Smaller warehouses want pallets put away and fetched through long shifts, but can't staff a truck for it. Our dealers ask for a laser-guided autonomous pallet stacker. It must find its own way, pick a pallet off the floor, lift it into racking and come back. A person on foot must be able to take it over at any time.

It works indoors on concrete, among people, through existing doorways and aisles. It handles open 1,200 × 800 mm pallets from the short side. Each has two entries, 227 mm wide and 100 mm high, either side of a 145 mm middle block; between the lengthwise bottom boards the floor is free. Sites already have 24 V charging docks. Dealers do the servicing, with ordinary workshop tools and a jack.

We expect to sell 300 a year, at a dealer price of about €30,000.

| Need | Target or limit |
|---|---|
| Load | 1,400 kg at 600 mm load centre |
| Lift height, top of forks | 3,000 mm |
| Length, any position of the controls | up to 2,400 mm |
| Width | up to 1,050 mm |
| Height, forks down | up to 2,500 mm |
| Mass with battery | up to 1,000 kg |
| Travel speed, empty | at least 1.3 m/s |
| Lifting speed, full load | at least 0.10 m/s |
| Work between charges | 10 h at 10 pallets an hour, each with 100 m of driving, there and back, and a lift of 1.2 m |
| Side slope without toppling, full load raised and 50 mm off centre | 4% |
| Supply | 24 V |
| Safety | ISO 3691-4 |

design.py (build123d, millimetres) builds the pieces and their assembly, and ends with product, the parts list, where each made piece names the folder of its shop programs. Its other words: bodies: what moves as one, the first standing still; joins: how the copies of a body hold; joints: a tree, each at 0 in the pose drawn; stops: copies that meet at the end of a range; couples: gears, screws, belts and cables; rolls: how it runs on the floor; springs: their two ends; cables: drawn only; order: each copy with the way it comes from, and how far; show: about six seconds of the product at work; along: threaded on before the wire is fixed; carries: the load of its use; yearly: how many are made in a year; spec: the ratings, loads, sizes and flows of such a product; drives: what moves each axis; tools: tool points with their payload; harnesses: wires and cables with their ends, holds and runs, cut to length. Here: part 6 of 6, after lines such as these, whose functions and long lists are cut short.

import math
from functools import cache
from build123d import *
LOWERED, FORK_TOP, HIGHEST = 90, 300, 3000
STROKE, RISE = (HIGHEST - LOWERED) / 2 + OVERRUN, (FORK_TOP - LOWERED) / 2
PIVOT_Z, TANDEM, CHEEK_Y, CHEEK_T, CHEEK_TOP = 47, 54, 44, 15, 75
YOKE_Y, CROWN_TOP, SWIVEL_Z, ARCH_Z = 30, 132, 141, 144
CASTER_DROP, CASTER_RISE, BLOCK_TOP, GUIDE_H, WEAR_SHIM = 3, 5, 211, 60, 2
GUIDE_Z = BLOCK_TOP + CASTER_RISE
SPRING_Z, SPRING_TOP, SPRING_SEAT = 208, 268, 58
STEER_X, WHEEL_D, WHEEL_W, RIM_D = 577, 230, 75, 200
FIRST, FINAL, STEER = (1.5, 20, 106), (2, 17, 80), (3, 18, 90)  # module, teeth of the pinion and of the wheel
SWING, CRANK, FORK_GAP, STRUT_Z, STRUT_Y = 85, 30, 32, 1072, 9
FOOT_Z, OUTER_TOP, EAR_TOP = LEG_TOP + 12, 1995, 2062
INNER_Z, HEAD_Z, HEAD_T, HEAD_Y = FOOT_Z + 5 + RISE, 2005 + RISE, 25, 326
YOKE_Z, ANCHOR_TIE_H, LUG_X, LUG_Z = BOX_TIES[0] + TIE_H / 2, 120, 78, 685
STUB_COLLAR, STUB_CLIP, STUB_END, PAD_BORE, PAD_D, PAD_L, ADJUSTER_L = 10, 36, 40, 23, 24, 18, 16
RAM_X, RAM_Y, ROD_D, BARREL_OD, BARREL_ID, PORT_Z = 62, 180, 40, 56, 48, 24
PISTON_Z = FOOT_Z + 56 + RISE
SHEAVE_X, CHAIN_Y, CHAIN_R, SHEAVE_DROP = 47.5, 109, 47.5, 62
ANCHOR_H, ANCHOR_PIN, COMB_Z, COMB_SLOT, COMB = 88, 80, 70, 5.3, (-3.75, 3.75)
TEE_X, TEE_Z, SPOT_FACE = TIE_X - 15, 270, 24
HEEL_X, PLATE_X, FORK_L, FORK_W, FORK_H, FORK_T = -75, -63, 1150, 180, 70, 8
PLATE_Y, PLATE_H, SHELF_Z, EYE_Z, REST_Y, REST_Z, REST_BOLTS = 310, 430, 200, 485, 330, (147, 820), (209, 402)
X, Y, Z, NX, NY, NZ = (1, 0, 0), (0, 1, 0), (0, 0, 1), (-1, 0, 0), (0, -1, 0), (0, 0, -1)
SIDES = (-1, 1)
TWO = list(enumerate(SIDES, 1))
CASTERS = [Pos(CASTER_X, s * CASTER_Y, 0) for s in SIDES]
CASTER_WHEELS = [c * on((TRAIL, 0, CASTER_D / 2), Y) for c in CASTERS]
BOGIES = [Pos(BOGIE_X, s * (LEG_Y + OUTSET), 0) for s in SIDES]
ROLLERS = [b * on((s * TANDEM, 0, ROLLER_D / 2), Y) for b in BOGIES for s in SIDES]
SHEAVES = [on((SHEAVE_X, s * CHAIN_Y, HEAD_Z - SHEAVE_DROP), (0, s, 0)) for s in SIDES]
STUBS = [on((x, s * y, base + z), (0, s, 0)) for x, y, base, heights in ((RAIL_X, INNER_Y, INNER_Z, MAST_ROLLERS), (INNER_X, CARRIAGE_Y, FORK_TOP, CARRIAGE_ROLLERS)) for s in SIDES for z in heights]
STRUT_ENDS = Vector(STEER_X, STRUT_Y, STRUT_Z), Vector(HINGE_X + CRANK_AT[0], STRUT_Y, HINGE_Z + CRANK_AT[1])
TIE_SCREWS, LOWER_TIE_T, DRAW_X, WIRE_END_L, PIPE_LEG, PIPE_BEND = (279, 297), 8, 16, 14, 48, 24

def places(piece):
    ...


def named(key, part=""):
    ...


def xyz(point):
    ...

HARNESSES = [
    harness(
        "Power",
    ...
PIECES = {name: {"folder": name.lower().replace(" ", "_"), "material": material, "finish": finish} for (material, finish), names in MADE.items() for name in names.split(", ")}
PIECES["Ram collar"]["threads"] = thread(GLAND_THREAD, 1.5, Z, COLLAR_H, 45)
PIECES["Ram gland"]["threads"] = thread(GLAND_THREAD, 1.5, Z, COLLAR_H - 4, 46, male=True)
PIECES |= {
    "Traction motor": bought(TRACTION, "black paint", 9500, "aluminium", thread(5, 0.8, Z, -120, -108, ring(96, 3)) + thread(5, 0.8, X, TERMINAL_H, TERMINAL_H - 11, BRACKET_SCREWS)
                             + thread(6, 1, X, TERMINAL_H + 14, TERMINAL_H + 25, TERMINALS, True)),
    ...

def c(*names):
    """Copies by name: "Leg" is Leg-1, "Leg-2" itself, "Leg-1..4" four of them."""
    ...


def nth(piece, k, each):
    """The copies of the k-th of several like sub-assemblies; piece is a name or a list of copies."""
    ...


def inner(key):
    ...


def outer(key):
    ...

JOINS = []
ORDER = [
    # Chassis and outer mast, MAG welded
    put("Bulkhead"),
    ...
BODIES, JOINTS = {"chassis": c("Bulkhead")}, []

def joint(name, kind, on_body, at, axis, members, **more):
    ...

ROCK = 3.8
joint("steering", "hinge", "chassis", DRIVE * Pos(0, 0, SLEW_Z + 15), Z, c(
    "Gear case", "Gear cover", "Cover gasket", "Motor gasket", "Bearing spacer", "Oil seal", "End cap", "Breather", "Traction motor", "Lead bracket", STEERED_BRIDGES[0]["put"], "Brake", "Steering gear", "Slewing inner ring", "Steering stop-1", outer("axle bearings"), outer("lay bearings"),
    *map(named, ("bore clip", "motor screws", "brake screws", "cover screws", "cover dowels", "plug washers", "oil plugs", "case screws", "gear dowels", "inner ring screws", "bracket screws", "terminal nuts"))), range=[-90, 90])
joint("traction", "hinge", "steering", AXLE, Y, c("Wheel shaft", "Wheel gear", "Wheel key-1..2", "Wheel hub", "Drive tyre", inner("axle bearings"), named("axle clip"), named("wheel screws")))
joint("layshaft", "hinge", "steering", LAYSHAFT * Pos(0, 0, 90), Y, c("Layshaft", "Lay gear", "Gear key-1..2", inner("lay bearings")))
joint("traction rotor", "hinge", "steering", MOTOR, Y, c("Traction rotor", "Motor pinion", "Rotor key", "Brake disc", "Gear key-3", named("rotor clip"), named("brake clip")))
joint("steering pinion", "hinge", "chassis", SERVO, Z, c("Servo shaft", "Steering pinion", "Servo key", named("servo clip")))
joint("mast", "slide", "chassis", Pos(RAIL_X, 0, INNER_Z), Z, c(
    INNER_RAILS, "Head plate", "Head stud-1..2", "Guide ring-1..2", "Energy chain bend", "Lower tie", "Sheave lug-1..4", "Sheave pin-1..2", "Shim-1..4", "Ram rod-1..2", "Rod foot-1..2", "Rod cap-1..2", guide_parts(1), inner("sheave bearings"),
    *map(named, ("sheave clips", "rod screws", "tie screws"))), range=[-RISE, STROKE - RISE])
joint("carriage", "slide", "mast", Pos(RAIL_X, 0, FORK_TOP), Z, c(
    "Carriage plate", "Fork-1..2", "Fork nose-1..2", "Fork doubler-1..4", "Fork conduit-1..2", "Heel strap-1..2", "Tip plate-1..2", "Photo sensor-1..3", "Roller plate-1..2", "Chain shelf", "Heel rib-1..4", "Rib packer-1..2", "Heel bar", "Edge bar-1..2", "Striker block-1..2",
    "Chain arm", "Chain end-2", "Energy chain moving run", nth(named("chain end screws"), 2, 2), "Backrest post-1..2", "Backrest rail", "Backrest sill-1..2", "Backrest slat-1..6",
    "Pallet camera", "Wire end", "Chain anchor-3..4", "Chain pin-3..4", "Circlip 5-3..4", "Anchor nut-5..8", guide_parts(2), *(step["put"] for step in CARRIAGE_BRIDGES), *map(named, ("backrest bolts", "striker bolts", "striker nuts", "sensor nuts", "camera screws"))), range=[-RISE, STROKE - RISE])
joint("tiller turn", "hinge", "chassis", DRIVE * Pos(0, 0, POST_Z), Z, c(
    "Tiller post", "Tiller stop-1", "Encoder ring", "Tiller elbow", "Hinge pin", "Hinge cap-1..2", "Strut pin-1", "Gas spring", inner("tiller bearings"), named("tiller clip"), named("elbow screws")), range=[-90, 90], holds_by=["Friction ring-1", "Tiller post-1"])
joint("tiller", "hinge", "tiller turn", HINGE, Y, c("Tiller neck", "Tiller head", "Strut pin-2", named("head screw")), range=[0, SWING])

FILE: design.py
for k, s in TWO:
    joint(f"sheave {k}", "hinge", "mast", SHEAVES[k - 1], Y, c(f"Sheave-{k}", nth(outer("sheave bearings"), k, 2)))
    joint(f"caster travel {k}", "slide", "chassis", CASTERS[k - 1] * Pos(0, 0, GUIDE_Z + GUIDE_H / 2), Z, c(f"Caster block-{k}", f"Bearing spacer-{k + 1}", nth("Shoulder screw", k, 2), nth(outer("swivel bearings"), k, 2), nth(named("block clips"), k, 1)), range=[-CASTER_DROP, CASTER_RISE])
    joint(f"caster {k}", "hinge", f"caster travel {k}", CASTERS[k - 1] * Pos(0, 0, SWIVEL_Z + 15), Z, c(
        f"Caster spindle-{k}", f"Swivel spacer-{k}", f"Caster crown-{k}", f"Caster axle-{k}", nth("Caster arm", k, 2), nth("Caster spacer", k, 2), nth("Arm washer", k, 4), nth(named("arm bolts"), k, 4), nth(named("axle bolts"), k, 2),
        nth(inner("swivel bearings"), k, 2), nth(inner("caster bearings"), k, 2), nth(named("swivel clips"), k, 1)))
    joint(f"caster wheel {k}", "hinge", f"caster {k}", CASTER_WHEELS[k - 1], Y, c(f"Caster hub-{k}", f"Caster tyre-{k}", nth(outer("caster bearings"), k, 2)))
    joint(f"rocker {k}", "hinge", "chassis", BOGIES[k - 1] * Pos(0, 0, PIVOT_Z), Y, c(nth("Rocker", k, 2), nth("Roller axle", k, 2), nth("Roller shim", k, 4), nth(inner("roller bearings"), k, 4)), range=[-ROCK, ROCK])
for k, place in enumerate(ROLLERS, 1):
    joint(f"load roller {k}", "hinge", f"rocker {(k + 1) // 2}", place, Y, c(f"Roller hub-{k}", f"Roller tyre-{k}", nth(outer("roller bearings"), k, 2)))
for k, place in enumerate(STUBS, 1):
    joint(f"mast roller {k}", "hinge", "mast" if k <= 4 else "carriage", place * Pos(0, 0, (STUB_COLLAR + STUB_CLIP) / 2), Y, nth(outer("mast rollers"), k, 1))

SHEAVE_Z, LOAD_AT = HEAD_Z - SHEAVE_DROP, [HEEL_X - 600, 0, FORK_TOP]
TURN = 360 / (math.pi * WHEEL_D)  # degrees of the drive wheel for each mm


def lift(stroke):
    """The rams at that stroke, and the sheaves that roll along the chains."""
    return {"mast": stroke, **{f"sheave {k}": math.degrees(stroke / CHAIN_R) for k, _ in TWO}}


product = {
    "name": "Laser-guided pallet stacker 1400 kg",
    "yearly": 300,
    "pieces": PIECES,
    "bodies": BODIES,
    "joins": JOINS,
    "joints": JOINTS,
    "stops": [*({"joint": "tiller", "at": at, "between": ["Strut pin-2", "Tiller elbow-1"]} for at in (0, SWING)),
              *({"joint": "tiller turn", "at": -90 * s, "between": ["Tiller stop-1", f"Tiller stop-{k + 1}"]} for k, s in TWO),
              *({"joint": f"caster travel {k}", "at": -CASTER_DROP, "between": [f"Shoulder screw-{2 * k}", f"Caster guide-{k}"]} for k, _ in TWO),
              *({"joint": f"caster travel {k}", "at": CASTER_RISE, "between": [f"Caster block-{k}", f"Caster guide-{k}"]} for k, _ in TWO),
              {"joint": "mast", "at": -RISE, "between": ["Rod foot-1", "Ram base-1"]}, {"joint": "mast", "at": STROKE - RISE, "between": ["Rod foot-1", "Ram gland-1"]},
              *({"joint": f"rocker {k}", "at": at, "between": [f"Rocker-{2 * k}", f"Rocker stop-{k}"]} for k, _ in TWO for at in (-ROCK, ROCK))],
    "couples": [{"follows": "layshaft", "drive": "traction", "ratio": -FINAL[2] / FINAL[1], "between": ["Layshaft-1", "Wheel gear-1"]},
                {"follows": "traction rotor", "drive": "layshaft", "ratio": -FIRST[2] / FIRST[1], "between": ["Motor pinion-1", "Lay gear-1"]},
                {"follows": "steering pinion", "drive": "steering", "ratio": -STEER[2] / STEER[1], "between": ["Steering pinion-1", "Steering gear-1"]},
                {"follows": "carriage", "drive": "mast", "ratio": 1, "cable": True}],  # the two leaf chains
    "springs": [{"copy": "Gas spring-1", "from": ["tiller turn", tuple(STRUT_ENDS[0])], "to": ["tiller", tuple(STRUT_ENDS[1])]},
                *({"copy": f"Caster spring-{n + 1}", "from": ["chassis", [*xyz(spot.position)[:2], SPRING_TOP]], "to": [f"caster travel {n + 1}", xyz(spot.position)]} for n, spot in enumerate(places("Caster spring")))],
    "drives": [{"joint": "traction", "by": c("Traction motor", "Traction rotor"), "rated": 110, "peak": 270, "speed": round(1500 * TURN), "brake": True},
               {"joint": "steering", "by": c("Steering servo", "Servo shaft"), "rated": 250, "peak": 500, "speed": 60},
               {"joint": "mast", "by": c("Ram barrel-1", "Ram rod-1"), "rated": 35000, "peak": 40000, "speed": 85, "brake": True}],
    "tools": [{"on": "Fork-1", "at": LOAD_AT, "payload_kg": 1400}],
    "rolls": {"along": X, "wheels": [["traction", "Drive tyre-1"], *([f"caster wheel {k}", f"Caster tyre-{k}"] for k, _ in TWO), *([f"load roller {k}", f"Roller tyre-{k}"] for k in range(1, 5))], "driven_by": "traction"},
    "carries": [{"on": c("Fork-1..2"), "newtons": 13730}],
    "cables": [*({"d": 14, "finish": "blackened steel", "through": [
        ["chassis", [SHEAVE_X + CHAIN_R, s * CHAIN_Y, YOKE_Z + ANCHOR_H], Z], ["mast", [SHEAVE_X + CHAIN_R, s * CHAIN_Y, SHEAVE_Z], Z], ["mast", [SHEAVE_X, s * CHAIN_Y, SHEAVE_Z + CHAIN_R], NX],
        ["mast", [SHEAVE_X - CHAIN_R, s * CHAIN_Y, SHEAVE_Z], NZ], ["carriage", [SHEAVE_X - CHAIN_R, s * CHAIN_Y, FORK_TOP + SHELF_Z + ANCHOR_H], NZ]]} for s in SIDES),
        {"d": 1, "finish": "stainless steel", "through": [["chassis", [DRAW_X, 0, FOOT_Z + 50], Z], ["carriage", [DRAW_X, 0, FORK_TOP + SHELF_Z - WIRE_END_L], Z]]}],
    "harnesses": HARNESSES,
    "order": ORDER,
    "show": [{"move": {"steering": 50, **lift(-RISE)}, "seconds": 1}, {"move": {"steering": 0}, "seconds": 0.8}, {"move": {"traction": -500 * TURN}, "seconds": 1},
             {"move": lift(1000), "seconds": 2.5}, {"move": {"traction": -900 * TURN}, "seconds": 0.8}, {"move": lift(950), "seconds": 0.5},
             {"move": {"traction": 0}, "seconds": 1.2}, {"move": {"tiller": 45, **lift(0)}, "seconds": 2}, {"move": {"steering": -50, "tiller turn": -50}, "seconds": 0.9}, {"move": {"steering": 0, "tiller turn": 0, "tiller": 0}, "seconds": 0.9}],
    "spec": {"size": [2160, 950, 2255], "grams": 740000, "volts": 24, "run_hours": 10,
             "flows": [{"of": "hydraulic oil", "bar": 160, "in": [TEE_X, 0, TEE_Z + 85], "out": [RAM_X, s * RAM_Y, PISTON_Z - 50], "bore": 5} for s in SIDES]},
}
